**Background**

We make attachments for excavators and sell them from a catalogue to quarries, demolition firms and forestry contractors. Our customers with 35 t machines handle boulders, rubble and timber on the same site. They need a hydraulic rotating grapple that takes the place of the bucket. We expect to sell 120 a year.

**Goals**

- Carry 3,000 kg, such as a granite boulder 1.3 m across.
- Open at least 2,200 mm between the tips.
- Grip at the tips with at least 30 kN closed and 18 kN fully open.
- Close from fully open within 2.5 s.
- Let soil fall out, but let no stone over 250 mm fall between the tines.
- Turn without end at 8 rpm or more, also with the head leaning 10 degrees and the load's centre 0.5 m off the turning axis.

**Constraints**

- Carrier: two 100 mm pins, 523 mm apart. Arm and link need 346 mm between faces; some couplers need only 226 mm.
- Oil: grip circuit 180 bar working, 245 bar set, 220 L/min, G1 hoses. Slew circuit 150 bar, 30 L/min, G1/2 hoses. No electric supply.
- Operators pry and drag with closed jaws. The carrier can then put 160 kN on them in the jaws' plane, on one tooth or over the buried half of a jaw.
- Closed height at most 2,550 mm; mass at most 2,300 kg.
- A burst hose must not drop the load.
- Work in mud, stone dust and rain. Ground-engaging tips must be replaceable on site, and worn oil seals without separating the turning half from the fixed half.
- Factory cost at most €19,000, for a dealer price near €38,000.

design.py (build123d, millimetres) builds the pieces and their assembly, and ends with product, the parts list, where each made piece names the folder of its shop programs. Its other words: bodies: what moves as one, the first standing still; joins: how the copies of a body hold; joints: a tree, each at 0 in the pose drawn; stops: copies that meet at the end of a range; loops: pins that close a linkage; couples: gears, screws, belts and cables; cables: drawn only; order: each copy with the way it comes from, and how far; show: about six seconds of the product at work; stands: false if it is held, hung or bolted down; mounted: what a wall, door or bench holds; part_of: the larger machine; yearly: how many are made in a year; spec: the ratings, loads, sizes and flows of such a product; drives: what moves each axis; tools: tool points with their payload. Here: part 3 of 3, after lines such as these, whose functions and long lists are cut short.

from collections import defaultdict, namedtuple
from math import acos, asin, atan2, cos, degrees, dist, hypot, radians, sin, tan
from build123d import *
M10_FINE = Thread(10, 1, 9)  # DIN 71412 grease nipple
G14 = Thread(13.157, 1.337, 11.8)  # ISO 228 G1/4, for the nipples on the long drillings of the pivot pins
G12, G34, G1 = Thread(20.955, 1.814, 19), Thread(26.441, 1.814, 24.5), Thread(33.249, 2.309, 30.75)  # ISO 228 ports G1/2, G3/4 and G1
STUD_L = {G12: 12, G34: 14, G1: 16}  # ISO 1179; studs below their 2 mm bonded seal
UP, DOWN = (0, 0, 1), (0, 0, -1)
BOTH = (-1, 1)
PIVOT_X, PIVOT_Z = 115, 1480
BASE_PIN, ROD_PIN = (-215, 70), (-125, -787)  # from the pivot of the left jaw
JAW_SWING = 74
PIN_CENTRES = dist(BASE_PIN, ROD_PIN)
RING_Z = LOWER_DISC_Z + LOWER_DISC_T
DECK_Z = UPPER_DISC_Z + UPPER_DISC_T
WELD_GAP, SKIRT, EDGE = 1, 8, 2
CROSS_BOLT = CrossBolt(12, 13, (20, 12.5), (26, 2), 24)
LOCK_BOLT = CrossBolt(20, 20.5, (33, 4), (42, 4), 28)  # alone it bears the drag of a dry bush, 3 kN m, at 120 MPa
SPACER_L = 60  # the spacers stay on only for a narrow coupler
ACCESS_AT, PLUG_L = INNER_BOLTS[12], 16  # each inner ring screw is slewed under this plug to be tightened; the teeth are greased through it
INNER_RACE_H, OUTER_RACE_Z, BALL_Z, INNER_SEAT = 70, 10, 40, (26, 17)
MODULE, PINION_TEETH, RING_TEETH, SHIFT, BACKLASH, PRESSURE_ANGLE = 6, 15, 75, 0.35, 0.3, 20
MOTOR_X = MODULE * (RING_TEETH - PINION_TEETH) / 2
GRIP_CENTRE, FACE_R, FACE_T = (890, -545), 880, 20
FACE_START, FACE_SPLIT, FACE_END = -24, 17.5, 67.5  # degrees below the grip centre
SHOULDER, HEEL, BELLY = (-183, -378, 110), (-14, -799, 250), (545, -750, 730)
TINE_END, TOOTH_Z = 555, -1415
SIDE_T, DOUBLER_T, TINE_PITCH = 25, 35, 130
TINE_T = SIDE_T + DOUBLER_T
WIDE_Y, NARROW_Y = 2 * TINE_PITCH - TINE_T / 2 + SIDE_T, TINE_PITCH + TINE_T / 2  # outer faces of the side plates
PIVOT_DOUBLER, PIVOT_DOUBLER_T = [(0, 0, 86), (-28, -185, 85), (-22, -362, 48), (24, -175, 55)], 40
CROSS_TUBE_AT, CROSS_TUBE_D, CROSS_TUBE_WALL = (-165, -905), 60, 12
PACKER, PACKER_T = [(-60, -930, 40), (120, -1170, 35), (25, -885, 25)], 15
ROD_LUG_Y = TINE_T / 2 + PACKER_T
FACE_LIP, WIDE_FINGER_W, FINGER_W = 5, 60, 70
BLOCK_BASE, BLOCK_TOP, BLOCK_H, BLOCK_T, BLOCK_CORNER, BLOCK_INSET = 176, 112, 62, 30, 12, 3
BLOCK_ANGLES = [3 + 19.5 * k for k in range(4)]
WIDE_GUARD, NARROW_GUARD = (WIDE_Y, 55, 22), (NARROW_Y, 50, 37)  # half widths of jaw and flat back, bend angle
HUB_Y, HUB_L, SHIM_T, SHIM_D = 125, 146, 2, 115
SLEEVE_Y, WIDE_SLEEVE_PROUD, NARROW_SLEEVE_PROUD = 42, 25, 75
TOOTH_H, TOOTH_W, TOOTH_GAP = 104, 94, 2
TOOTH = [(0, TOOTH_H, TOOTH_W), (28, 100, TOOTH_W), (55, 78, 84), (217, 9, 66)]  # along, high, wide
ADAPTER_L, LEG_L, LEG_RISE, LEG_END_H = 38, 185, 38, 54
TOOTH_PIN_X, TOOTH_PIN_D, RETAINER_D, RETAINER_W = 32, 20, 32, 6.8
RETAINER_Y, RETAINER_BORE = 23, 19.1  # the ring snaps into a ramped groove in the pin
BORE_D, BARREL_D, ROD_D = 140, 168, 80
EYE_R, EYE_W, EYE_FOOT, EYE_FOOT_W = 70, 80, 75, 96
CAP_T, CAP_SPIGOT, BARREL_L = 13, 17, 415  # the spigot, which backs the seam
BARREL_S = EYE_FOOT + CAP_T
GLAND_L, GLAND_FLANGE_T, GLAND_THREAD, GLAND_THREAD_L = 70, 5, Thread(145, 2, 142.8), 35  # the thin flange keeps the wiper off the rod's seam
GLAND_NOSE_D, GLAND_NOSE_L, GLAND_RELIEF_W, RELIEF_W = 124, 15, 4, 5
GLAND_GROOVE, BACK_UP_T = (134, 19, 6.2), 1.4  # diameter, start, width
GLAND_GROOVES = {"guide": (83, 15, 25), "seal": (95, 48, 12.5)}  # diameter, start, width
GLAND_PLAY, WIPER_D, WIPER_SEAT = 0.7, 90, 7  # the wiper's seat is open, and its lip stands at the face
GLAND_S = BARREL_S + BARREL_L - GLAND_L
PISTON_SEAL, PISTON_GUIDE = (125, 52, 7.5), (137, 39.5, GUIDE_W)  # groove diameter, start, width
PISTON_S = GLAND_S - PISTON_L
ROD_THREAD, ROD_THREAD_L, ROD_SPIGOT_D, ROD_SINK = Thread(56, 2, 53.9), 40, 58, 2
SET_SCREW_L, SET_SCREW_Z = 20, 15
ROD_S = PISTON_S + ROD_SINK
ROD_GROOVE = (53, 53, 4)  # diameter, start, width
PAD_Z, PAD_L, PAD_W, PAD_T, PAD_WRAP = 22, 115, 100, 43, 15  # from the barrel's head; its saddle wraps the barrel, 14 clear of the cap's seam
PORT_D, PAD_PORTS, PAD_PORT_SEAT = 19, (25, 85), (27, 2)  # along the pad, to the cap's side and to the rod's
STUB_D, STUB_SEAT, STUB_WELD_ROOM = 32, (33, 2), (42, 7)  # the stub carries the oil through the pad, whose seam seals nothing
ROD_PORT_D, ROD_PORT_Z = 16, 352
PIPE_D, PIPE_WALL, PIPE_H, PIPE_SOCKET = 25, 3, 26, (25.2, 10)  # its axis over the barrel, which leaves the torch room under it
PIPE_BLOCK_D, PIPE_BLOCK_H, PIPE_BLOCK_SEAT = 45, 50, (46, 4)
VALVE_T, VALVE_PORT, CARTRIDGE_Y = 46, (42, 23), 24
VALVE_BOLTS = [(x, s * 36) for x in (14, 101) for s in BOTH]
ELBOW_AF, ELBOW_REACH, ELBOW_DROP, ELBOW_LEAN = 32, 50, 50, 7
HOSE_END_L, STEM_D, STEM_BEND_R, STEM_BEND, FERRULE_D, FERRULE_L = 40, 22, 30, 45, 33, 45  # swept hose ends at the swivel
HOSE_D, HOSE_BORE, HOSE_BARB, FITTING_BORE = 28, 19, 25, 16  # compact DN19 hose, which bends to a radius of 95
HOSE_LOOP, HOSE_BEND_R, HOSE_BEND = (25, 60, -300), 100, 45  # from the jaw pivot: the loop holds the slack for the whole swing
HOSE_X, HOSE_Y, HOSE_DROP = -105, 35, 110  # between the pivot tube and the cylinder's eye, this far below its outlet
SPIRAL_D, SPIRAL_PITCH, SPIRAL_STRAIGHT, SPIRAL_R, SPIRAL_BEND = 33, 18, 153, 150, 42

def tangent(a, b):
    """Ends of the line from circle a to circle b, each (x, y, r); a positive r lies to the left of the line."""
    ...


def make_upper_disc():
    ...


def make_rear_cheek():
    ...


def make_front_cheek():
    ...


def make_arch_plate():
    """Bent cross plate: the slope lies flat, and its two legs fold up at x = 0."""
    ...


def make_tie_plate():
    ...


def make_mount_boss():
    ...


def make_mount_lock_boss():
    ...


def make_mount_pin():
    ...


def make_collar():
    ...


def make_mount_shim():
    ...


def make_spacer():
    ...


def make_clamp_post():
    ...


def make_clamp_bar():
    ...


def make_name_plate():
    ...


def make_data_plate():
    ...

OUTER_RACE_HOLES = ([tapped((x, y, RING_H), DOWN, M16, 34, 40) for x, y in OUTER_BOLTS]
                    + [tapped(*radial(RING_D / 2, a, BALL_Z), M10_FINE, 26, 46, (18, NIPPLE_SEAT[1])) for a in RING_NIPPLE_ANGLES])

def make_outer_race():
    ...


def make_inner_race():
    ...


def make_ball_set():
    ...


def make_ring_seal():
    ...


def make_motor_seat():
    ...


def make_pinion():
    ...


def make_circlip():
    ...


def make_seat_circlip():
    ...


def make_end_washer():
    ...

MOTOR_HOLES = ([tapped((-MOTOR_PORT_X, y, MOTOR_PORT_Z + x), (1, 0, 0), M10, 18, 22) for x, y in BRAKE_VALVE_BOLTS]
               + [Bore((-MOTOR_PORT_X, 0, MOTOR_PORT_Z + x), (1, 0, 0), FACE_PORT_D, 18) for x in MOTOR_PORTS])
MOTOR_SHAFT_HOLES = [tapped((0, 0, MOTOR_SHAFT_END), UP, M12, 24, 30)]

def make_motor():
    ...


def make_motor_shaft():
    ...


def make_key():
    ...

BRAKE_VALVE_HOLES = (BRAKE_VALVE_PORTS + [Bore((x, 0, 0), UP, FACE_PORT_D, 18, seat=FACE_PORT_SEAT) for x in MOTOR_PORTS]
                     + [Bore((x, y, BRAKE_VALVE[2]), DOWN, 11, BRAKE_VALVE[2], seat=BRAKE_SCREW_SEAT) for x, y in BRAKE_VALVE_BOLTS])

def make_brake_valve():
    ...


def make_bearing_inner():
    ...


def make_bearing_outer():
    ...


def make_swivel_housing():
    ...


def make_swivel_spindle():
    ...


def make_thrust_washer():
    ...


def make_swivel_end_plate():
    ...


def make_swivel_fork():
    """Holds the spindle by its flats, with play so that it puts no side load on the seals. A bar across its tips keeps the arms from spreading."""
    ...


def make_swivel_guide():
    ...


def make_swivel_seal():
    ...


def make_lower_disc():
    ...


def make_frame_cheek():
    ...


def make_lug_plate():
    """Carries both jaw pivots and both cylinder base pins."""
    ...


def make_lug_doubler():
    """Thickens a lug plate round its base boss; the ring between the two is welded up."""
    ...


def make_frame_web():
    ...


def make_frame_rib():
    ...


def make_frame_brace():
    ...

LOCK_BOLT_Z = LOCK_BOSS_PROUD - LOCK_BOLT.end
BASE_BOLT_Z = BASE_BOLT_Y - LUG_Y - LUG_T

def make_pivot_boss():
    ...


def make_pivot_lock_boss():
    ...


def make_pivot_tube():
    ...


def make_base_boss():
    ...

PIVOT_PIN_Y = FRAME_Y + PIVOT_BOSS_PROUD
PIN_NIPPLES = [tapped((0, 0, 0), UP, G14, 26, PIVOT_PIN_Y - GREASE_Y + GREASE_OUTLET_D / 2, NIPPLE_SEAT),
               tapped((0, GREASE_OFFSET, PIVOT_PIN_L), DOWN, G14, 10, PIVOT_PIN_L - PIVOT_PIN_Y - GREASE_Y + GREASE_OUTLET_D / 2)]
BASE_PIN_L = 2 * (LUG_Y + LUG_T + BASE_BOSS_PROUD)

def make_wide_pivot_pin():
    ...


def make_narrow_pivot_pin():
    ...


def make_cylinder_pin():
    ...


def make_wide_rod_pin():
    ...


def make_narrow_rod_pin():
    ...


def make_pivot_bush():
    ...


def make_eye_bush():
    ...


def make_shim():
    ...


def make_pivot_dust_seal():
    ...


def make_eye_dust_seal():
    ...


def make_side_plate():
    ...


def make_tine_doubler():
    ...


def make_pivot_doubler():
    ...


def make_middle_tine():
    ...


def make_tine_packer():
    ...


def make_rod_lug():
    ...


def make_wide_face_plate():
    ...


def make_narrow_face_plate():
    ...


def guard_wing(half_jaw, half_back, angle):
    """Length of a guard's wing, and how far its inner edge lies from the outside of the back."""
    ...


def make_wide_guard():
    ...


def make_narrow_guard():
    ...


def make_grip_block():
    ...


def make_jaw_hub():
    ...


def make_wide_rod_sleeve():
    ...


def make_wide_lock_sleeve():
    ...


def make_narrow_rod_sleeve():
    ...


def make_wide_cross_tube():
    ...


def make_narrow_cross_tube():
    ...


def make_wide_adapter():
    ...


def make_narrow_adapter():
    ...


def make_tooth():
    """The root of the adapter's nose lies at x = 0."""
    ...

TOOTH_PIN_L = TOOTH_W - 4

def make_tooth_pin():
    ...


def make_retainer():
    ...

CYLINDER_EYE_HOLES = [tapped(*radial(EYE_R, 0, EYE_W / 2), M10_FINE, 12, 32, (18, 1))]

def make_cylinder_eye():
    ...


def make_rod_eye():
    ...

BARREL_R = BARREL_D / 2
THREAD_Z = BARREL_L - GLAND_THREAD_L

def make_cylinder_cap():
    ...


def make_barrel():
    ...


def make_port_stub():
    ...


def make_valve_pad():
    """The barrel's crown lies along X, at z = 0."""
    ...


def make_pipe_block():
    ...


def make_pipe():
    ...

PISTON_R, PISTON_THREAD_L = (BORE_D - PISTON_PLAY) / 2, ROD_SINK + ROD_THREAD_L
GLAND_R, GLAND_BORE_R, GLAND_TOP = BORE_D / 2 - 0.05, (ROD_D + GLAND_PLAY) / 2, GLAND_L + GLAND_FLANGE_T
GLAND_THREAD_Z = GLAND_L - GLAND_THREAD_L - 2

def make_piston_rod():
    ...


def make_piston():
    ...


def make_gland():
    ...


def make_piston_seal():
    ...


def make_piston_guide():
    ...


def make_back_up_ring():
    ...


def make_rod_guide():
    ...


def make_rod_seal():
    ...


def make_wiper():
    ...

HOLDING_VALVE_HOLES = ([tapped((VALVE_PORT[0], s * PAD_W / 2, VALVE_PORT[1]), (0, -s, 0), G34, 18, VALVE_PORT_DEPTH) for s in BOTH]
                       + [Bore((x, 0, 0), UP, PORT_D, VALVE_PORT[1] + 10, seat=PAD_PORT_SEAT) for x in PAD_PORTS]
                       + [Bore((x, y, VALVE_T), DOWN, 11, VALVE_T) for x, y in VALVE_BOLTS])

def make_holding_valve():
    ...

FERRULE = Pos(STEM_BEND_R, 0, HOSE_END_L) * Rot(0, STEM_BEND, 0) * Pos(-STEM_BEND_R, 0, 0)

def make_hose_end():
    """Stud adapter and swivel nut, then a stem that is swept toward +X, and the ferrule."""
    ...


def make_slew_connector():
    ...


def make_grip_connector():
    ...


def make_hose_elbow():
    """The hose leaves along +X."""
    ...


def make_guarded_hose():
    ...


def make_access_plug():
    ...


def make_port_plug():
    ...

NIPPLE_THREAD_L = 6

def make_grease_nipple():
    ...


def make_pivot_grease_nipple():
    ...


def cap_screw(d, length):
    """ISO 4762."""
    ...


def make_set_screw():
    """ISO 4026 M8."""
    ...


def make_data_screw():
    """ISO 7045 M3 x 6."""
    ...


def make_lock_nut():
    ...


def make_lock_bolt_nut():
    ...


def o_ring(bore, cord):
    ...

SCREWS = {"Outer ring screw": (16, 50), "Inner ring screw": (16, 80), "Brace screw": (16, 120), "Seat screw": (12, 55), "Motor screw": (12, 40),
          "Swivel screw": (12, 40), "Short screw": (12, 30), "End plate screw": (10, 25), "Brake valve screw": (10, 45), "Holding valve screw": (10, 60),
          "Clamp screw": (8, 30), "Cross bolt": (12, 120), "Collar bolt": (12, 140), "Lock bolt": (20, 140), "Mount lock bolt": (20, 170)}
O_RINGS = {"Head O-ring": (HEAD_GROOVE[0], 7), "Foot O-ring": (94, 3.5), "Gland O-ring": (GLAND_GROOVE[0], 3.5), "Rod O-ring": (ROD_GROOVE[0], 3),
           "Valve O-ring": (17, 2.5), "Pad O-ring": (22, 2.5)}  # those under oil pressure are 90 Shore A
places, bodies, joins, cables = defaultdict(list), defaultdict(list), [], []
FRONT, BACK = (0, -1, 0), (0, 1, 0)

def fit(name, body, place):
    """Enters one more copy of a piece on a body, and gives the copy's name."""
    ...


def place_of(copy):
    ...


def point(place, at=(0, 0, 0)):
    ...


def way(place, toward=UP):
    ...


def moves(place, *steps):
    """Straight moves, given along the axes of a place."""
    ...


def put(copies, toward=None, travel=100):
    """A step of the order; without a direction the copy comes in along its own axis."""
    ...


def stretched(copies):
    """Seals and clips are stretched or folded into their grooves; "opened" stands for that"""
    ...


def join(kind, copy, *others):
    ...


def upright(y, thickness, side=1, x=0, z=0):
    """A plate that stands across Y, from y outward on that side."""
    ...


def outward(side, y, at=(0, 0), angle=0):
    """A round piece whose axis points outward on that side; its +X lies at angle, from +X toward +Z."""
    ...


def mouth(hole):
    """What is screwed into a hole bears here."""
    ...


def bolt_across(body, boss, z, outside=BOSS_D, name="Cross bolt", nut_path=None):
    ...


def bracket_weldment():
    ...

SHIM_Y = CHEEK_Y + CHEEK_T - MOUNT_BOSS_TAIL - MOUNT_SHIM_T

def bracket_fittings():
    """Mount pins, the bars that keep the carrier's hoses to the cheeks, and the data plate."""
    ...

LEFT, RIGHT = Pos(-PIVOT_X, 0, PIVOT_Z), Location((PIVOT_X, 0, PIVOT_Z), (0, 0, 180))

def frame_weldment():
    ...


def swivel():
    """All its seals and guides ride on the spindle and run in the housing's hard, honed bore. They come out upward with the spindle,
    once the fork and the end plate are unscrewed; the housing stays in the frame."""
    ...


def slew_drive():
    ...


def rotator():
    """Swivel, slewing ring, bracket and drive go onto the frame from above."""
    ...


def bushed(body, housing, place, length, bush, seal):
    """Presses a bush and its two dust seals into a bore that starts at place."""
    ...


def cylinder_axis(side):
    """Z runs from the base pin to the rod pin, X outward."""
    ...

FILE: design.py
def cylinder(name, side, outlets):
    """The groups that make one cylinder, and its two hoses from the swivel's outlets."""
    axis, barrel_body, rod_body = cylinder_axis(side), f"{name} barrel", f"{name} rod"
    along, against, out = way(axis), way(axis, DOWN), way(axis, (1, 0, 0))

    def at(s):
        return axis * Pos(0, 0, s)

    def eye_fittings(body, eye):
        return [*bushed(body, eye, place_of(eye), EYE_W, "Eye bush", "Eye dust seal"),
                put(fit("Grease nipple", body, place_of(eye) * mouth(CYLINDER_EYE_HOLES[0])))]

    head = fit("Gland", barrel_body, at(GLAND_S))
    gland = [{"put": [head]},
             stretched([fit("Rod guide", barrel_body, at(GLAND_S + GLAND_GROOVES["guide"][1] + 0.1)),
                        join("press", fit("Rod seal", barrel_body, at(GLAND_S + GLAND_GROOVES["seal"][1] + 1)), head),
                        fit("Back-up ring", barrel_body, at(GLAND_S + sum(GLAND_GROOVE[1:]) - BACK_UP_T)),
                        fit("Gland O-ring", barrel_body, at(GLAND_S + GLAND_GROOVE[1] + (GLAND_GROOVE[2] - BACK_UP_T) / 2))]),
             put(join("press", fit("Wiper", barrel_body, at(GLAND_S + GLAND_TOP - WIPER_SEAT)), head), travel=30)]

    bar, piston = fit("Piston rod", rod_body, at(ROD_S)), fit("Piston", rod_body, at(PISTON_S))
    eye = join("weld", fit("Rod eye", rod_body, at(PIN_CENTRES) * Rot(90, 0, 0) * Pos(0, 0, -EYE_W / 2)), bar)
    rod = [{"put": [bar]}, put(eye, along), *eye_fittings(rod_body, eye), put(f"@{name} gland", against, 170),
           stretched([fit("Rod O-ring", rod_body, at(ROD_S + ROD_GROOVE[1] + ROD_GROOVE[2] / 2))]),
           put(piston, against),
           put(fit("Set screw", rod_body, at(PISTON_S + SET_SCREW_Z) * Location((ROD_THREAD.d / 2 + SET_SCREW_L, 0, 0), (0, 90, 0)))),
           stretched([join("press", fit("Piston seal", rod_body, at(PISTON_S + PISTON_SEAL[1] + 0.2)), piston),
                      fit("Piston guide", rod_body, at(PISTON_S + PISTON_GUIDE[1] + 0.1))])]

    crown = axis * Plane((BARREL_R, 0, BARREL_S + PAD_Z), x_dir=UP, z_dir=(1, 0, 0)).location
    face = crown * Pos(0, 0, PAD_T)
    barrel = fit("Barrel", barrel_body, at(BARREL_S))
    cap = join("weld", fit("Cylinder cap", barrel_body, at(EYE_FOOT)), barrel)
    eye = join("weld", fit("Cylinder eye", barrel_body, axis * Rot(-90, 0, 0) * Pos(0, 0, -EYE_W / 2)), cap)
    stub = join("weld", fit("Port stub", barrel_body, crown * Pos(PAD_PORTS[0], 0, -STUB_SEAT[1])), barrel)
    pad = join("weld", fit("Valve pad", barrel_body, crown), barrel)
    pipe = join("weld", fit("Pipe", barrel_body, crown * Location((PAD_L - PIPE_SOCKET[1], 0, PIPE_H), (0, 90, 0))), pad)
    pipe_block = join("weld", fit("Pipe block", barrel_body, crown * Pos(ROD_PORT_Z - PAD_Z, 0, -PIPE_BLOCK_SEAT[1])), pipe, barrel)
    # The pipe is welded into its two sockets on the bench, and cap and stub onto the bare barrel: each of these seams is open all round.
    line = [{"put": [pad]}, put(pipe, along), put(pipe_block, along)]
    whole = [{"put": [barrel]}, put(cap, against), put(eye, against), put(stub, out), put(f"@{name} oil line", out),
             *eye_fittings(barrel_body, eye), put(f"@{name} rod", along, 170),
             put([fit("Pad O-ring", barrel_body, face * Pos(x, 0, 1)) for x in PAD_PORTS]),
             put(fit("Holding valve", barrel_body, face)),
             put([fit("Holding valve screw", barrel_body, face * Pos(x, y, VALVE_T)) for x, y in VALVE_BOLTS])]
    hose_x, hose_y, hose_s = BARREL_R + PAD_T + VALVE_PORT[1], PAD_W / 2 + ELBOW_REACH, BARREL_S + PAD_Z + VALVE_PORT[0]
    for s, outlet in zip((1, -1), outlets):
        knee = axis * Location((hose_x, s * hose_y, hose_s), (0, -ELBOW_LEAN, 0))
        elbow = fit("Hose elbow", barrel_body, knee * Plane((0, -s * ELBOW_REACH, 0), x_dir=UP, z_dir=(0, s, 0)).location)
        wrap = knee * Pos(0, 0, ELBOW_DROP)
        whole += [put(elbow), {"put": [join("crimp", fit("Guarded hose", barrel_body, wrap), elbow)], "path": moves(wrap, (0, 0, 30), (0, s * 100, 0))}]
        bare = wrap * Pos(-SPIRAL_R, 0, SPIRAL_STRAIGHT) * Rot(0, -SPIRAL_BEND, 0) * Pos(SPIRAL_R, 0, 0)
        foot = bare * Pos(-HOSE_BEND_R, 0, 0) * Rot(0, -HOSE_BEND, 0) * Pos(HOSE_BEND_R, 0, 0)
        ferrule = place_of(outlet) * FERRULE
        cables.append({"d": HOSE_D, "finish": YELLOW, "through": [
            [barrel_body, point(bare), way(bare)],
            [barrel_body, point(foot), way(foot)],
            [f"{name} jaw", point(side, (HOSE_LOOP[0], s * HOSE_LOOP[1], HOSE_LOOP[2])), way(side, (0.3, -s * 0.2, 1))],
            ["frame", point(side, (HOSE_X, s * HOSE_Y, place_of(outlet).position.Z - PIVOT_Z - HOSE_DROP)), way(side, (0.3, 0, 1))],
            ["frame", point(ferrule, (0, 0, FERRULE_L)), way(ferrule, DOWN)]]})
    return [{"group": f"{name} gland", "steps": gland}, {"group": f"{name} rod", "steps": rod}, {"group": f"{name} oil line", "steps": line},
            {"group": f"{name} cylinder", "steps": whole}]


def jaw(name, side):
    """Welds up the wide or the narrow jaw, and fits its bushes, teeth and cylinder."""
    wide, body, kind = name == "wide", f"{name} jaw", name.capitalize()
    half = WIDE_Y if wide else NARROW_Y
    behind, within, ahead = way(side, (-1, 0, -0.4)), way(side, (1, 0, 0.6)), way(side, (1, 0, 0))
    grip = side * Pos(GRIP_CENTRE[0], 0, GRIP_CENTRE[1])
    face = fit(f"{kind} face plate", body, grip * Rot(0, 90 - FACE_START, 0) * Pos(0, 0, -FACE_R))
    steps, tines, plates, hubs, sleeves = [{"put": [face]}], [], [], [], []

    def weld(piece, place, toward, *onto, travel=400):
        copy = join("weld", fit(piece, body, side * place), *onto)
        steps.append(put(copy, toward, travel))
        return copy

    aside = {s: way(side, (0, s, 0)) for s in BOTH}
    if wide:
        middle = weld("Middle tine", upright(-TINE_T / 2, TINE_T), behind, face)
        tines.append((0, 0, [middle]))
        packers = [weld("Tine packer", upright(TINE_T / 2, PACKER_T, s), aside[s], middle) for s in BOTH]
        lugs = [weld("Rod lug", upright(ROD_LUG_Y, SIDE_T, s), aside[s], face, packer) for s, packer in zip(BOTH, packers)]
        tubes = [weld("Wide cross tube", outward(s, TINE_T / 2, CROSS_TUBE_AT), aside[s], lug) for s, lug in zip(BOTH, lugs)]
    else:
        lugs = [weld("Rod lug", upright(ROD_LUG_Y, SIDE_T, s), aside[s], face) for s in BOTH]
        tubes = 2 * [weld("Narrow cross tube", outward(1, SIDE_T - half, CROSS_TUBE_AT), aside[1], *lugs)]
    sleeve_kinds = ("Wide rod sleeve", "Wide lock sleeve") if wide else 2 * ("Narrow rod sleeve",)
    for s, lug, cross_tube, sleeve in zip(BOTH, lugs, tubes, sleeve_kinds):
        plate = weld("Side plate", upright(half - SIDE_T, SIDE_T, s), aside[s], face, cross_tube)
        doubler = weld("Tine doubler", upright(half if wide else half - TINE_T, DOUBLER_T, s), aside[s] if wide else DOWN, plate, travel=700)
        stack = [plate] if wide else [plate, weld("Pivot doubler", upright(half, PIVOT_DOUBLER_T, s), aside[s], plate)]
        hubs.append(weld("Jaw hub", outward(s, HUB_Y), aside[s], *stack))
        sleeves.append(weld(sleeve, outward(s, half, ROD_PIN, 90), aside[s], plate, lug))
        tines.append((s * TINE_PITCH * (2 if wide else 1), s * (half + FACE_LIP - BLOCK_INSET - BLOCK_T / 2), [plate, doubler]))
        plates.append(plate)
    top, bottom = tangent(SHOULDER, HEEL)
    slope = (top - bottom).normalized()
    back = Plane((bottom.X, 0, bottom.Y), x_dir=BACK, z_dir=(slope.Y, 0, -slope.X))
    weld(f"{kind} guard", back.offset(-guard_wing(*(WIDE_GUARD if wide else NARROW_GUARD))[1]).location, behind, *plates)
    adapters = []
    for tine_y, block_y, stack in tines:
        against = WELD_GAP / 2 if tine_y <= 0 else -WELD_GAP / 2  # the outer leg is clamped to the tine for welding
        adapters.append(weld(f"{kind} adapter", Pos(TINE_END, tine_y + against, TOOTH_Z), DOWN, *stack))
        for angle in BLOCK_ANGLES:
            row = upright(block_y - BLOCK_T / 2, BLOCK_T, x=GRIP_CENTRE[0], z=GRIP_CENTRE[1])
            weld("Grip block", row * Rot(0, 0, angle - 90) * Pos(0, FACE_T - FACE_R), within, face, travel=900)
    for hub in hubs:
        steps += bushed(body, hub, place_of(hub), HUB_L, "Pivot bush", "Pivot dust seal")
    for nose in (place_of(copy) * Pos(ADAPTER_L, 0, 0) for copy in adapters):
        retainer = fit("Retainer", body, nose * outward(1, RETAINER_Y, (TOOTH_PIN_X, 0)))
        pin = join("snap", fit("Tooth pin", body, nose * outward(1, -TOOTH_PIN_L / 2, (TOOTH_PIN_X, 0))), retainer)
        steps += [put(retainer, travel=50), put(fit("Tooth", body, nose), ahead), put(pin)]
    proud = WIDE_SLEEVE_PROUD if wide else NARROW_SLEEVE_PROUD
    steps += [put(f"@{name} cylinder", way(cylinder_axis(side), DOWN), 1000),
              put(fit(f"{kind} rod pin", body, side * outward(1, -half - proud, ROD_PIN, 90)), travel=650)]
    if wide:
        return steps + bolt_across(body, sleeves[1], LOCK_BOLT_Z, name="Lock bolt")
    return steps + [step for sleeve in sleeves for step in bolt_across(body, sleeve, NARROW_SLEEVE_PROUD - CROSS_BOLT.end)]


def hang_jaw(name, side, lock_boss, base_bosses):
    """Offers a jaw with its cylinder up to the frame, and pins both."""
    shims = [fit("Shim", "frame", side * outward(s, y)) for s in BOTH for y in (HUB_Y - SHIM_T - 0.5, HUB_Y + HUB_L + 0.5)]
    steps = [put(f"@{name} jaw", way(side, (-1, 0, -0.5)), 1300), put(shims, way(side, (-1, 0, -0.5)), 120),
             put(fit(f"{name.capitalize()} pivot pin", "frame", Pos(side.position) * outward(1, -PIVOT_PIN_Y, angle=-90)), FRONT, 750),
             *bolt_across("frame", lock_boss, LOCK_BOLT_Z, name="Lock bolt")]
    steps += [put(fit("Pivot grease nipple", "frame", place_of(f"{name.capitalize()} pivot pin-1") * mouth(hole))) for hole in PIN_NIPPLES]
    steps.append(put(fit("Cylinder pin", "frame", side * outward(1, -BASE_PIN_L / 2, BASE_PIN, 180)), travel=500))
    for s, boss in zip(BOTH, base_bosses):
        steps += bolt_across("frame", boss, BASE_BOLT_Z, nut_path=moves(side, (40, 0, 0), (0, 0, -175), (0, s * 50, 0), (-80, 0, 0), (0, s * 400, 0)))
    return steps


YELLOW = "#e39a08 paint"
order = [{"group": "bracket", "steps": bracket_weldment()}, {"group": "swivel", "steps": swivel()}, *slew_drive(),
         *frame_weldment(), *rotator(),
         *cylinder("wide", LEFT, ("Hose end-1", "Hose end-2")), {"group": "wide jaw", "steps": jaw("wide", LEFT)},
         *hang_jaw("wide", LEFT, "Pivot lock boss-1", ("Base boss-1", "Base boss-2")),
         *cylinder("narrow", RIGHT, ("Hose end-3", "Hose end-4")), {"group": "narrow jaw", "steps": jaw("narrow", RIGHT)},
         *hang_jaw("narrow", RIGHT, "Pivot lock boss-2", ("Base boss-3", "Base boss-4")),
         *bracket_fittings()]

if __name__ == "__main__":
    upper_disc = make_upper_disc()
    front_cheek = make_front_cheek()
    rear_cheek = make_rear_cheek()
    arch_plate = make_arch_plate()
    tie_plate = make_tie_plate()
    mount_boss = make_mount_boss()
    mount_lock_boss = make_mount_lock_boss()
    name_plate = make_name_plate()
    clamp_post = make_clamp_post()
    swivel_spindle = make_swivel_spindle()
    port_plug = make_port_plug()
    thrust_washer = make_thrust_washer()
    swivel_seal = make_swivel_seal()
    swivel_guide = make_swivel_guide()
    swivel_housing = make_swivel_housing()
    swivel_end_plate = make_swivel_end_plate()
    end_plate_screw = cap_screw(*SCREWS["End plate screw"])
    head_o_ring = o_ring(*O_RINGS["Head O-ring"])
    foot_o_ring = o_ring(*O_RINGS["Foot O-ring"])
    bearing_outer = make_bearing_outer()
    bearing_inner = make_bearing_inner()
    pinion = make_pinion()
    circlip = make_circlip()
    seat_circlip = make_seat_circlip()
    motor = make_motor()
    motor_shaft = make_motor_shaft()
    key = make_key()
    motor_seat = make_motor_seat()
    motor_screw = cap_screw(*SCREWS["Motor screw"])
    end_washer = make_end_washer()
    short_screw = cap_screw(*SCREWS["Short screw"])
    valve_o_ring = o_ring(*O_RINGS["Valve O-ring"])
    brake_valve = make_brake_valve()
    brake_valve_screw = cap_screw(*SCREWS["Brake valve screw"])
    lower_disc = make_lower_disc()
    lug_plate = make_lug_plate()
    pivot_tube = make_pivot_tube()
    frame_web = make_frame_web()

    base_boss = make_base_boss()
    lug_doubler = make_lug_doubler()
    frame_cheek = make_frame_cheek()
    frame_rib = make_frame_rib()
    frame_brace = make_frame_brace()
    pivot_boss = make_pivot_boss()
    pivot_lock_boss = make_pivot_lock_boss()
    outer_race = make_outer_race()
    inner_race = make_inner_race()
    ball_set = make_ball_set()
    ring_seal = make_ring_seal()
    swivel_screw = cap_screw(*SCREWS["Swivel screw"])
    hose_end = make_hose_end()
    inner_ring_screw = cap_screw(*SCREWS["Inner ring screw"])
    brace_screw = cap_screw(*SCREWS["Brace screw"])
    outer_ring_screw = cap_screw(*SCREWS["Outer ring screw"])
    access_plug = make_access_plug()
    swivel_fork = make_swivel_fork()
    seat_screw = cap_screw(*SCREWS["Seat screw"])
    grease_nipple = make_grease_nipple()
    pivot_grease_nipple = make_pivot_grease_nipple()
    gland = make_gland()
    rod_guide = make_rod_guide()
    rod_seal = make_rod_seal()
    wiper = make_wiper()
    back_up_ring = make_back_up_ring()
    gland_o_ring = o_ring(*O_RINGS["Gland O-ring"])
    piston_rod = make_piston_rod()
    piston = make_piston()
    cylinder_eye = make_cylinder_eye()
    rod_eye = make_rod_eye()
    eye_bush = make_eye_bush()
    eye_dust_seal = make_eye_dust_seal()
    rod_o_ring = o_ring(*O_RINGS["Rod O-ring"])
    set_screw = make_set_screw()
    piston_seal = make_piston_seal()
    piston_guide = make_piston_guide()
    barrel = make_barrel()
    cylinder_cap = make_cylinder_cap()
    port_stub = make_port_stub()
    valve_pad = make_valve_pad()
    pipe = make_pipe()
    pipe_block = make_pipe_block()
    pad_o_ring = o_ring(*O_RINGS["Pad O-ring"])
    holding_valve = make_holding_valve()
    holding_valve_screw = cap_screw(*SCREWS["Holding valve screw"])
    hose_elbow = make_hose_elbow()
    guarded_hose = make_guarded_hose()
    wide_face_plate = make_wide_face_plate()
    middle_tine = make_middle_tine()
    tine_packer = make_tine_packer()
    rod_lug = make_rod_lug()
    wide_cross_tube = make_wide_cross_tube()
    side_plate = make_side_plate()
    tine_doubler = make_tine_doubler()
    jaw_hub = make_jaw_hub()
    wide_rod_sleeve = make_wide_rod_sleeve()
    wide_lock_sleeve = make_wide_lock_sleeve()
    wide_guard = make_wide_guard()
    wide_adapter = make_wide_adapter()
    grip_block = make_grip_block()
    pivot_bush = make_pivot_bush()
    pivot_dust_seal = make_pivot_dust_seal()
    retainer = make_retainer()
    tooth_pin = make_tooth_pin()
    tooth = make_tooth()
    wide_rod_pin = make_wide_rod_pin()
    cross_bolt = cap_screw(*SCREWS["Cross bolt"])
    lock_nut = make_lock_nut()
    lock_bolt = cap_screw(*SCREWS["Lock bolt"])
    lock_bolt_nut = make_lock_bolt_nut()
    shim = make_shim()
    wide_pivot_pin = make_wide_pivot_pin()
    cylinder_pin = make_cylinder_pin()
    narrow_face_plate = make_narrow_face_plate()
    narrow_cross_tube = make_narrow_cross_tube()
    pivot_doubler = make_pivot_doubler()
    narrow_rod_sleeve = make_narrow_rod_sleeve()
    narrow_guard = make_narrow_guard()
    narrow_adapter = make_narrow_adapter()
    narrow_rod_pin = make_narrow_rod_pin()
    narrow_pivot_pin = make_narrow_pivot_pin()
    grip_connector = make_grip_connector()
    slew_connector = make_slew_connector()
    spacer = make_spacer()
    mount_shim = make_mount_shim()
    mount_pin = make_mount_pin()
    mount_lock_bolt = cap_screw(*SCREWS["Mount lock bolt"])
    collar = make_collar()
    collar_bolt = cap_screw(*SCREWS["Collar bolt"])
    clamp_bar = make_clamp_bar()
    clamp_screw = cap_screw(*SCREWS["Clamp screw"])
    data_plate = make_data_plate()
    data_screw = make_data_screw()
    assembly = Compound(children=[
        *[place * upper_disc for place in places["Upper disc"]],  # Upper disc
        *[place * front_cheek for place in places["Front cheek"]],  # Front cheek
        *[place * rear_cheek for place in places["Rear cheek"]],  # Rear cheek
        *[place * arch_plate for place in places["Arch plate"]],  # Arch plate
        *[place * tie_plate for place in places["Tie plate"]],  # Tie plate
        *[place * mount_boss for place in places["Mount boss"]],  # Mount boss
        *[place * mount_lock_boss for place in places["Mount lock boss"]],  # Mount lock boss
        *[place * name_plate for place in places["Name plate"]],  # Name plate
        *[place * clamp_post for place in places["Clamp post"]],  # Clamp post
        *[place * swivel_spindle for place in places["Swivel spindle"]],  # Swivel spindle
        *[place * port_plug for place in places["Port plug"]],  # Port plug
        *[place * thrust_washer for place in places["Thrust washer"]],  # Thrust washer
        *[place * swivel_seal for place in places["Swivel seal"]],  # Swivel seal
        *[place * swivel_guide for place in places["Swivel guide"]],  # Swivel guide
        *[place * swivel_housing for place in places["Swivel housing"]],  # Swivel housing
        *[place * swivel_end_plate for place in places["Swivel end plate"]],  # Swivel end plate
        *[place * end_plate_screw for place in places["End plate screw"]],  # End plate screw
        *[place * head_o_ring for place in places["Head O-ring"]],  # Head O-ring
        *[place * foot_o_ring for place in places["Foot O-ring"]],  # Foot O-ring
        *[place * bearing_outer for place in places["Bearing outer"]],  # Bearing outer
        *[place * bearing_inner for place in places["Bearing inner"]],  # Bearing inner
        *[place * pinion for place in places["Pinion"]],  # Pinion
        *[place * circlip for place in places["Circlip"]],  # Circlip
        *[place * seat_circlip for place in places["Seat circlip"]],  # Seat circlip
        *[place * motor for place in places["Motor"]],  # Motor
        *[place * motor_shaft for place in places["Motor shaft"]],  # Motor shaft
        *[place * key for place in places["Key"]],  # Key
        *[place * motor_seat for place in places["Motor seat"]],  # Motor seat
        *[place * motor_screw for place in places["Motor screw"]],  # Motor screw
        *[place * end_washer for place in places["End washer"]],  # End washer
        *[place * short_screw for place in places["Short screw"]],  # Short screw
        *[place * valve_o_ring for place in places["Valve O-ring"]],  # Valve O-ring
        *[place * brake_valve for place in places["Brake valve"]],  # Brake valve
        *[place * brake_valve_screw for place in places["Brake valve screw"]],  # Brake valve screw
        *[place * lower_disc for place in places["Lower disc"]],  # Lower disc
        *[place * lug_plate for place in places["Lug plate"]],  # Lug plate
        *[place * pivot_tube for place in places["Pivot tube"]],  # Pivot tube
        *[place * frame_web for place in places["Frame web"]],  # Frame web
        *[place * base_boss for place in places["Base boss"]],  # Base boss
        *[place * lug_doubler for place in places["Lug doubler"]],  # Lug doubler
        *[place * frame_cheek for place in places["Frame cheek"]],  # Frame cheek
        *[place * frame_rib for place in places["Frame rib"]],  # Frame rib
        *[place * frame_brace for place in places["Frame brace"]],  # Frame brace
        *[place * pivot_boss for place in places["Pivot boss"]],  # Pivot boss
        *[place * pivot_lock_boss for place in places["Pivot lock boss"]],  # Pivot lock boss
        *[place * outer_race for place in places["Outer race"]],  # Outer race
        *[place * inner_race for place in places["Inner race"]],  # Inner race
        *[place * ball_set for place in places["Ball set"]],  # Ball set
        *[place * ring_seal for place in places["Ring seal"]],  # Ring seal
        *[place * swivel_screw for place in places["Swivel screw"]],  # Swivel screw
        *[place * hose_end for place in places["Hose end"]],  # Hose end
        *[place * inner_ring_screw for place in places["Inner ring screw"]],  # Inner ring screw
        *[place * brace_screw for place in places["Brace screw"]],  # Brace screw
        *[place * outer_ring_screw for place in places["Outer ring screw"]],  # Outer ring screw
        *[place * access_plug for place in places["Access plug"]],  # Access plug
        *[place * swivel_fork for place in places["Swivel fork"]],  # Swivel fork
        *[place * seat_screw for place in places["Seat screw"]],  # Seat screw
        *[place * grease_nipple for place in places["Grease nipple"]],  # Grease nipple
        *[place * pivot_grease_nipple for place in places["Pivot grease nipple"]],  # Pivot grease nipple
        *[place * gland for place in places["Gland"]],  # Gland
        *[place * rod_guide for place in places["Rod guide"]],  # Rod guide
        *[place * rod_seal for place in places["Rod seal"]],  # Rod seal
        *[place * wiper for place in places["Wiper"]],  # Wiper
        *[place * back_up_ring for place in places["Back-up ring"]],  # Back-up ring
        *[place * gland_o_ring for place in places["Gland O-ring"]],  # Gland O-ring
        *[place * piston_rod for place in places["Piston rod"]],  # Piston rod
        *[place * piston for place in places["Piston"]],  # Piston
        *[place * cylinder_eye for place in places["Cylinder eye"]],  # Cylinder eye
        *[place * rod_eye for place in places["Rod eye"]],  # Rod eye
        *[place * eye_bush for place in places["Eye bush"]],  # Eye bush
        *[place * eye_dust_seal for place in places["Eye dust seal"]],  # Eye dust seal
        *[place * rod_o_ring for place in places["Rod O-ring"]],  # Rod O-ring
        *[place * set_screw for place in places["Set screw"]],  # Set screw
        *[place * piston_seal for place in places["Piston seal"]],  # Piston seal
        *[place * piston_guide for place in places["Piston guide"]],  # Piston guide
        *[place * barrel for place in places["Barrel"]],  # Barrel
        *[place * cylinder_cap for place in places["Cylinder cap"]],  # Cylinder cap
        *[place * port_stub for place in places["Port stub"]],  # Port stub
        *[place * valve_pad for place in places["Valve pad"]],  # Valve pad
        *[place * pipe for place in places["Pipe"]],  # Pipe
        *[place * pipe_block for place in places["Pipe block"]],  # Pipe block
        *[place * pad_o_ring for place in places["Pad O-ring"]],  # Pad O-ring
        *[place * holding_valve for place in places["Holding valve"]],  # Holding valve
        *[place * holding_valve_screw for place in places["Holding valve screw"]],  # Holding valve screw
        *[place * hose_elbow for place in places["Hose elbow"]],  # Hose elbow
        *[place * guarded_hose for place in places["Guarded hose"]],  # Guarded hose
        *[place * wide_face_plate for place in places["Wide face plate"]],  # Wide face plate
        *[place * middle_tine for place in places["Middle tine"]],  # Middle tine
        *[place * tine_packer for place in places["Tine packer"]],  # Tine packer
        *[place * rod_lug for place in places["Rod lug"]],  # Rod lug
        *[place * wide_cross_tube for place in places["Wide cross tube"]],  # Wide cross tube
        *[place * side_plate for place in places["Side plate"]],  # Side plate
        *[place * tine_doubler for place in places["Tine doubler"]],  # Tine doubler
        *[place * jaw_hub for place in places["Jaw hub"]],  # Jaw hub
        *[place * wide_rod_sleeve for place in places["Wide rod sleeve"]],  # Wide rod sleeve
        *[place * wide_lock_sleeve for place in places["Wide lock sleeve"]],  # Wide lock sleeve
        *[place * wide_guard for place in places["Wide guard"]],  # Wide guard
        *[place * wide_adapter for place in places["Wide adapter"]],  # Wide adapter
        *[place * grip_block for place in places["Grip block"]],  # Grip block
        *[place * pivot_bush for place in places["Pivot bush"]],  # Pivot bush
        *[place * pivot_dust_seal for place in places["Pivot dust seal"]],  # Pivot dust seal
        *[place * retainer for place in places["Retainer"]],  # Retainer
        *[place * tooth_pin for place in places["Tooth pin"]],  # Tooth pin
        *[place * tooth for place in places["Tooth"]],  # Tooth
        *[place * wide_rod_pin for place in places["Wide rod pin"]],  # Wide rod pin
        *[place * cross_bolt for place in places["Cross bolt"]],  # Cross bolt
        *[place * lock_nut for place in places["Lock nut"]],  # Lock nut
        *[place * lock_bolt for place in places["Lock bolt"]],  # Lock bolt
        *[place * lock_bolt_nut for place in places["Lock bolt nut"]],  # Lock bolt nut
        *[place * shim for place in places["Shim"]],  # Shim
        *[place * wide_pivot_pin for place in places["Wide pivot pin"]],  # Wide pivot pin
        *[place * cylinder_pin for place in places["Cylinder pin"]],  # Cylinder pin
        *[place * narrow_face_plate for place in places["Narrow face plate"]],  # Narrow face plate
        *[place * narrow_cross_tube for place in places["Narrow cross tube"]],  # Narrow cross tube
        *[place * pivot_doubler for place in places["Pivot doubler"]],  # Pivot doubler
        *[place * narrow_rod_sleeve for place in places["Narrow rod sleeve"]],  # Narrow rod sleeve
        *[place * narrow_guard for place in places["Narrow guard"]],  # Narrow guard
        *[place * narrow_adapter for place in places["Narrow adapter"]],  # Narrow adapter
        *[place * narrow_rod_pin for place in places["Narrow rod pin"]],  # Narrow rod pin
        *[place * narrow_pivot_pin for place in places["Narrow pivot pin"]],  # Narrow pivot pin
        *[place * grip_connector for place in places["Grip connector"]],  # Grip connector
        *[place * slew_connector for place in places["Slew connector"]],  # Slew connector
        *[place * spacer for place in places["Spacer"]],  # Spacer
        *[place * mount_shim for place in places["Mount shim"]],  # Mount shim
        *[place * mount_pin for place in places["Mount pin"]],  # Mount pin
        *[place * mount_lock_bolt for place in places["Mount lock bolt"]],  # Mount lock bolt
        *[place * collar for place in places["Collar"]],  # Collar
        *[place * collar_bolt for place in places["Collar bolt"]],  # Collar bolt
        *[place * clamp_bar for place in places["Clamp bar"]],  # Clamp bar
        *[place * clamp_screw for place in places["Clamp screw"]],  # Clamp screw
        *[place * data_plate for place in places["Data plate"]],  # Data plate
        *[place * data_screw for place in places["Data screw"]],  # Data screw
    ])

# ================================================================ the product
S355, WEAR, ALLOY_STEEL, CASE_STEEL = "structural steel S355", "wear steel 450 HB", "alloy steel 42CrMo4", "case-hardening steel 16MnCr5"


def made(material, finish, *names):
    return {name: {"folder": name.lower().replace(" ", "_"), "material": material, "finish": finish} for name in names}


def bought(name, material, finish, grams, **more):
    return {"bought": name, "material": material, "finish": finish, "grams": grams, **more}


def on_axis(thread, start, end, male=True):
    return [{"male": male, "d": thread.d, "pitch": thread.pitch, "from": [0, 0, start], "to": [0, 0, end]}]


def threads_of(holes):
    return [{"male": False, "d": hole.thread.d, "pitch": hole.thread.pitch, "from": point(mouth(hole)),
             "to": list(Vector(hole.at) + Vector(hole.way) * hole.thread_depth)} for hole in holes if hole.thread]


SLEWING_RING = "four-point ball slewing bearing 670 x 444 x 82, 32 mm balls, inner gear m6 z75"
ORBITAL_MOTOR = "hydraulic orbital motor 500 cm3, 1000 N m at 150 bar"
PINION_BEARING = "cylindrical roller bearing NU 1013 ECP 65 x 100 x 18"  # it runs in the grease of the gears
STUD_G12, STUD_G34, STUD_G1 = (on_axis(thread, 0, -STUD_L[thread]) for thread in (G12, G34, G1))
pieces = {
    **made(S355, YELLOW, "Upper disc", "Front cheek", "Rear cheek", "Arch plate", "Tie plate", "Mount boss", "Clamp post", "Clamp bar", "Motor seat",
           "Swivel fork", "Swivel end plate", "Lower disc", "Frame cheek", "Lug plate", "Frame web", "Frame rib", "Pivot boss", "Pivot lock boss",
           "Pivot tube", "Base boss", "Pivot doubler", "Tine packer", "Rod lug", "Wide face plate", "Narrow face plate", "Wide guard", "Narrow guard",
           "Jaw hub", "Wide rod sleeve", "Wide lock sleeve", "Narrow rod sleeve", "Wide cross tube", "Narrow cross tube",
           "Cylinder eye", "Cylinder cap", "Barrel", "Valve pad", "Pipe", "Pipe block", "Rod eye", "Port stub", "Mount lock boss", "Lug doubler",
           "Frame brace"),
    **made(WEAR, YELLOW, "Side plate", "Tine doubler", "Middle tine", "Grip block"),
    **made(ALLOY_STEEL, YELLOW, "Wide adapter", "Narrow adapter"),
    **made(ALLOY_STEEL, YELLOW, "Wide pivot pin", "Narrow pivot pin", "Cylinder pin", "Wide rod pin", "Narrow rod pin", "Swivel spindle"),
    **made(ALLOY_STEEL, "steel", "Mount pin", "Piston"),
    **made(ALLOY_STEEL, "chrome", "Piston rod"),
    **made(CASE_STEEL, "blackened steel", "Pinion", "Pivot bush", "Eye bush"),
    **made("steel C45", YELLOW, "Gland", "Swivel housing"),
    **made(S355, "zinc steel", "Collar", "Spacer", "Mount shim", "Shim", "End washer"),
    **made("phosphor bronze", "bronze", "Thrust washer"),
    **made("mild steel S235", "#b81c30 paint", "Name plate"),
    **made("aluminium 5052-H32", "aluminium", "Data plate"),
    "Outer race": bought(SLEWING_RING, "steel", YELLOW, 47500, threads=threads_of(OUTER_RACE_HOLES)),
    "Inner race": bought(SLEWING_RING, "steel", "blackened steel", 39000),
    "Ball set": bought(SLEWING_RING, "steel", "steel", 7100),
    "Ring seal": bought(SLEWING_RING, "rubber NBR", "black rubber", 130),
    "Motor": bought(ORBITAL_MOTOR, "cast iron", YELLOW, 22000, threads=threads_of(MOTOR_HOLES)),
    "Motor shaft": bought(ORBITAL_MOTOR, "steel", "steel", 2200, threads=threads_of(MOTOR_SHAFT_HOLES)),
    "Key": bought("parallel key DIN 6885 A 12 x 8 x 70", "steel", "steel", 51),
    "Circlip": bought("circlip DIN 471 65 x 2.5", "spring steel", "blackened steel", 20, flexible=True),
    "Seat circlip": bought("circlip DIN 472 100 x 3", "spring steel", "blackened steel", 42, flexible=True),
    "Bearing inner": bought(PINION_BEARING, "steel", "steel", 190),
    "Bearing outer": bought(PINION_BEARING, "steel", "steel", 250),
    "Brake valve": bought("hydraulic motor brake valve with crossover relief, 170 bar, G1/2", "steel", YELLOW, 2800, threads=threads_of(BRAKE_VALVE_HOLES)),
    "Holding valve": bought("double counterbalance valve, vented, flanged, relief set to 280 bar, 200 L/min, G3/4", "steel", YELLOW, 4100,
                            threads=threads_of(HOLDING_VALVE_HOLES)),
    "Swivel seal": bought("rotary seal 100 x 89 x 4.2, 300 bar", "rubber NBR", "black rubber", 9),
    "Swivel guide": bought("split guide band 100 x 97 x 9.7", "PTFE", "brown plastic", 10, flexible=True),
    "Pivot dust seal": bought("pin dust wiper 80 x 95 x 7", "rubber NBR", "black rubber", 12),
    "Eye dust seal": bought("pin dust wiper 70 x 85 x 7", "rubber NBR", "black rubber", 11),
    "Piston seal": bought("piston seal ISO 7425-1 140 x 125 x 7.5", "rubber NBR", "black rubber", 27),
    "Piston guide": bought("split fabric guide band 140 x 137 x 9.7", "phenolic laminate", "brown plastic", 8, flexible=True),
    "Rod guide": bought("split fabric guide band 80 x 83 x 25", "phenolic laminate", "brown plastic", 12, flexible=True),
    "Back-up ring": bought("split back-up ring 134 x 140 x 1.4", "PTFE", "white plastic", 4, flexible=True),
    "Rod seal": bought("polyurethane rod U-seal with anti-extrusion ring 80 x 95 x 11.5, 400 bar", "TPU", "blue plastic", 26),
    "Wiper": bought("press-in rod wiper 80 x 90 x 6/8", "rubber NBR", "black rubber", 10),
    "Tooth": bought("side-pin bucket tooth, hardened alloy steel, 217 long", "steel", YELLOW, 5700),
    "Tooth pin": bought("bucket tooth pin 20 x 90", "steel", YELLOW, 215),
    "Retainer": bought("split retainer ring for bucket tooth pin 20", "spring steel", "blackened steel", 25),
    "Hose end": bought("45 degree swivel-nut hose end DN19 on a stud adapter G3/4", "steel", "zinc steel", 450, threads=STUD_G34),
    "Hose elbow": bought("adjustable hose elbow DN19, male G3/4", "steel", YELLOW, 450, threads=STUD_G34),
    "Slew connector": bought("straight stud connector G1/2", "steel", "zinc steel", 110, threads=STUD_G12),
    "Grip connector": bought("straight stud connector G1", "steel", "zinc steel", 280, threads=STUD_G1),
    "Guarded hose": bought("compact hydraulic hose DN19, 280 bar, in a spiral guard", "rubber NBR", YELLOW, 280),
    "Port plug": bought("screw plug G3/4 with its face seal, 400 bar", "steel", YELLOW, 75, threads=STUD_G34),
    "Access plug": bought("screw plug DIN 908 G3/4", "steel", YELLOW, 85, threads=on_axis(G34, 0, -PLUG_L)),
    "Grease nipple": bought("grease nipple DIN 71412 A M10 x 1", "steel", "zinc steel", 9, threads=on_axis(M10_FINE, 0, -NIPPLE_THREAD_L)),
    "Pivot grease nipple": bought("grease nipple DIN 71412 A G1/4", "steel", "zinc steel", 14, threads=on_axis(G14, 0, -NIPPLE_THREAD_L)),
    "Lock nut": {"bought": f"ISO7040 M{CROSS_BOLT.d}"},
    "Lock bolt nut": {"bought": f"ISO7040 M{LOCK_BOLT.d}"},
    "Set screw": {"bought": f"ISO4026 M8x{SET_SCREW_L}"},
    "Data screw": {"bought": "ISO7045 M3x6", "finish": "zinc steel"},
    **{name: {"bought": f"ISO4762 M{d}x{length}"} for name, (d, length) in SCREWS.items()},
    **{name: {"bought": f"ORING {bore:g}x{cord:g}", "material": "rubber NBR"} for name, (bore, cord) in O_RINGS.items()},
}
for name in ("Outer ring screw", "Seat screw", "Motor screw", "Cross bolt", "Lock bolt", "Clamp screw", "Holding valve screw"):
    pieces[name]["finish"] = YELLOW
# The ring's screws are tightened to 330 N m, 115 kN each; the ring's whole tilting moment puts 94 kN on the worst.
for name in ("Outer ring screw", "Inner ring screw", "Brace screw", "Lock bolt", "Mount lock bolt"):
    pieces[name]["bought"] += " 12.9"
pieces["Piston"]["threads"] = on_axis(ROD_THREAD, 0, PISTON_THREAD_L, male=False)
pieces["Piston rod"]["threads"] = on_axis(ROD_THREAD, 0, ROD_THREAD_L)
pieces["Barrel"]["threads"] = on_axis(GLAND_THREAD, THREAD_Z, BARREL_L, male=False)
pieces["Gland"]["threads"] = on_axis(GLAND_THREAD, GLAND_THREAD_Z, GLAND_L - GLAND_RELIEF_W)

SIDES = {"wide": LEFT, "narrow": RIGHT}
TIP = (TINE_END + ADAPTER_L + TOOTH_GAP + TOOTH[-1][0], 0, TOOTH_Z)
GRIP_BAR, SET_BAR, RELIEF_BAR = 180, 245, 280
OPEN_ROD_PIN = Vector(ROD_PIN).rotate(Axis.Z, -JAW_SWING)
STROKE = round(PIN_CENTRES - (OPEN_ROD_PIN - Vector(BASE_PIN)).length)


def push(bar):
    """Newtons with which one cylinder closes its jaw."""
    return round(bar / 10 * radians(45) * BORE_D ** 2, -3)


def jaw_joints(name, side):
    base, across = point(cylinder_axis(side)), way(side, BACK)
    return [{"name": f"{name} jaw", "type": "hinge", "on": "frame", "moves": f"{name} jaw", "at": point(side), "axis": across, "range": [0, JAW_SWING]},
            {"name": f"{name} barrel", "type": "hinge", "on": "frame", "moves": f"{name} barrel", "at": base, "axis": across},
            {"name": f"{name} stroke", "type": "slide", "on": f"{name} barrel", "moves": f"{name} rod", "at": point(cylinder_axis(side), (0, 0, GLAND_S)),
             "axis": way(cylinder_axis(side)), "range": [-STROKE, 0]}]


def spacer_joints():
    """Shims and spacers are delivered loose on the mount pins. The spacers are left out for a 35 t arm and link, which run between the shims."""
    gap = 2 * (SHIM_Y - SPACER_L)
    return [{"name": body, "type": "slide", "on": "bracket", "moves": body, "at": point(place_of(copies[0])), "axis": way(place_of(copies[0])),
             "range": [0, gap], "holds_by": "hand",  # they also turn, and only friction keeps them where they are pushed
             **({"after": {body.replace("shim", "spacer"): gap}} if body.endswith("shim") else {})}
            for body, copies in bodies.items() if body.endswith(("shim", "spacer"))]


def oil_flow(start, end):
    return {"of": "hydraulic oil", "bar": SET_BAR, "in": start, "out": end, "bore": FITTING_BORE - 1}


def swivel_flows():
    """From each connector on the spindle, through its gallery, to an outlet of the housing."""
    return [oil_flow(point(inlet), point(outlet)) for inlet, outlet in zip(2 * places["Grip connector"], places["Hose end"])]


def cylinder_flows(side):
    """From each elbow, through the holding valve, to the room on that side of the piston."""
    axis, elbows = cylinder_axis(side), places["Hose elbow"][:2] if side is LEFT else places["Hose elbow"][2:]
    rooms = [(0, 0, PISTON_S - 100), (BORE_D / 2, 0, BARREL_S + ROD_PORT_Z)]
    return [oil_flow(point(elbow, (ELBOW_DROP + HOSE_BARB - 3, 0, ELBOW_REACH)), point(axis, room)) for elbow, room in zip(elbows, rooms)]


product = {
    "name": "Rotating hydraulic wood and stone grapple",
    "yearly": 120,
    "pieces": pieces,
    "bodies": dict(bodies),
    # Cheek feet, caps and rods are butt-welded through their whole section; the cylinder eyes' bevels are filled, under 14 mm fillets all round.
    # Pipes and port stubs have 4 mm fillets, all else 8 mm. No bead is drawn, so the bevels show as open grooves
    # Screws without a lock nut, and the glands, are set in thread locker, which is not listed as a join
    "joins": joins,
    "joints": [{"name": "slew", "type": "hinge", "on": "bracket", "moves": "frame", "at": [0, 0, RING_Z + BALL_Z], "axis": list(UP)},
               {"name": "pinion", "type": "hinge", "on": "bracket", "moves": "pinion", "at": [MOTOR_X, 0, DECK_Z], "axis": list(UP)},
               *[joint for name, side in SIDES.items() for joint in jaw_joints(name, side)], *spacer_joints()],
    # The pistons are the stops: closed, each lies on its gland; open, it meets its cap 1 mm past the range.
    "stops": [{"joint": f"{name} stroke", "at": 0, "between": [f"Piston-{k}", f"Gland-{k}"]} for k, name in enumerate(SIDES, 1)],
    "loops": [{"between": [f"{name} rod", f"{name} jaw"], "at": point(side, (ROD_PIN[0], 0, ROD_PIN[1])), "axis": list(BACK)} for name, side in SIDES.items()],
    "couples": [{"follows": "pinion", "drive": "slew", "ratio": RING_TEETH / PINION_TEETH, "between": ["Pinion-1", "Inner race-1"]}],
    "drives": [{"joint": "slew", "by": ["Motor-1", "Motor shaft-1"], "rated": 4700, "peak": 5400, "speed": 60, "brake": True},
               *[{"joint": f"{name} stroke", "by": [f"Barrel-{k}", f"Piston-{k}"], "rated": push(GRIP_BAR), "peak": push(SET_BAR),
                  "speed": 120, "brake": True} for k, name in enumerate(SIDES, 1)]],
    # Each cylinder gives its closed jaw 57 kN m at grip pressure and 78 kN m at set pressure.
    # A boulder of 3 t lies on all five tines; half of it is put on one tooth of each jaw
    "tools": [{"on": tooth, "at": point(side, TIP), "payload_kg": 1500} for tooth, side in (("Tooth-1", LEFT), ("Tooth-4", RIGHT))],
    # There is no electric rail: the carrier's two reversible oil circuits end at four connectors, low in the bracket and clear of the arm.
    # On each side one grip and one slew hose of the carrier come down under the clamp bar and in through the cheek's window.
    #   Grip, 180 bar and 220 L/min: two G1 connectors on the swivel, then four DN19 hoses to the holding valves of both cylinders;
    #     each is fed 110 L/min (6.5 m/s), and returns 163 L/min on opening.
    #   Slew, 150 bar and 30 L/min: two G1/2 connectors on the motor's brake valve.
    #   Stop: when the carrier's valves centre, the holding valves lock the jaws and the brake valve locks the motor.
    #   Overload: at 280 bar a holding valve opens into its hose, whatever the pressure there, and the carrier's port relief lets the jaw give way.
    "cables": cables,
    "order": order,
    "show": [{"move": {"wide stroke": -STROKE, "narrow stroke": -STROKE}, "seconds": 2.2}, {"move": {"slew": 90}, "seconds": 1.5},
             {"move": {"wide stroke": 0, "narrow stroke": 0}, "seconds": 2.2}, {"move": {"slew": 0}, "seconds": 1.5}],
    "stands": False,  # it hangs on its carrier, and only in the yard is it stood on its closed tines
    "mounted": ["Mount pin-1", "Mount pin-2"],
    "part_of": "35 t excavator",
    "spec": {"grams": 2_050_000,
             "flows": [*swivel_flows(), *[flow for side in SIDES.values() for flow in cylinder_flows(side)]],
             "loads": [{"in": copy, "bar": bar} for copy, bar in (("Barrel-1", RELIEF_BAR), ("Barrel-2", RELIEF_BAR), ("Swivel housing-1", SET_BAR))]},
}
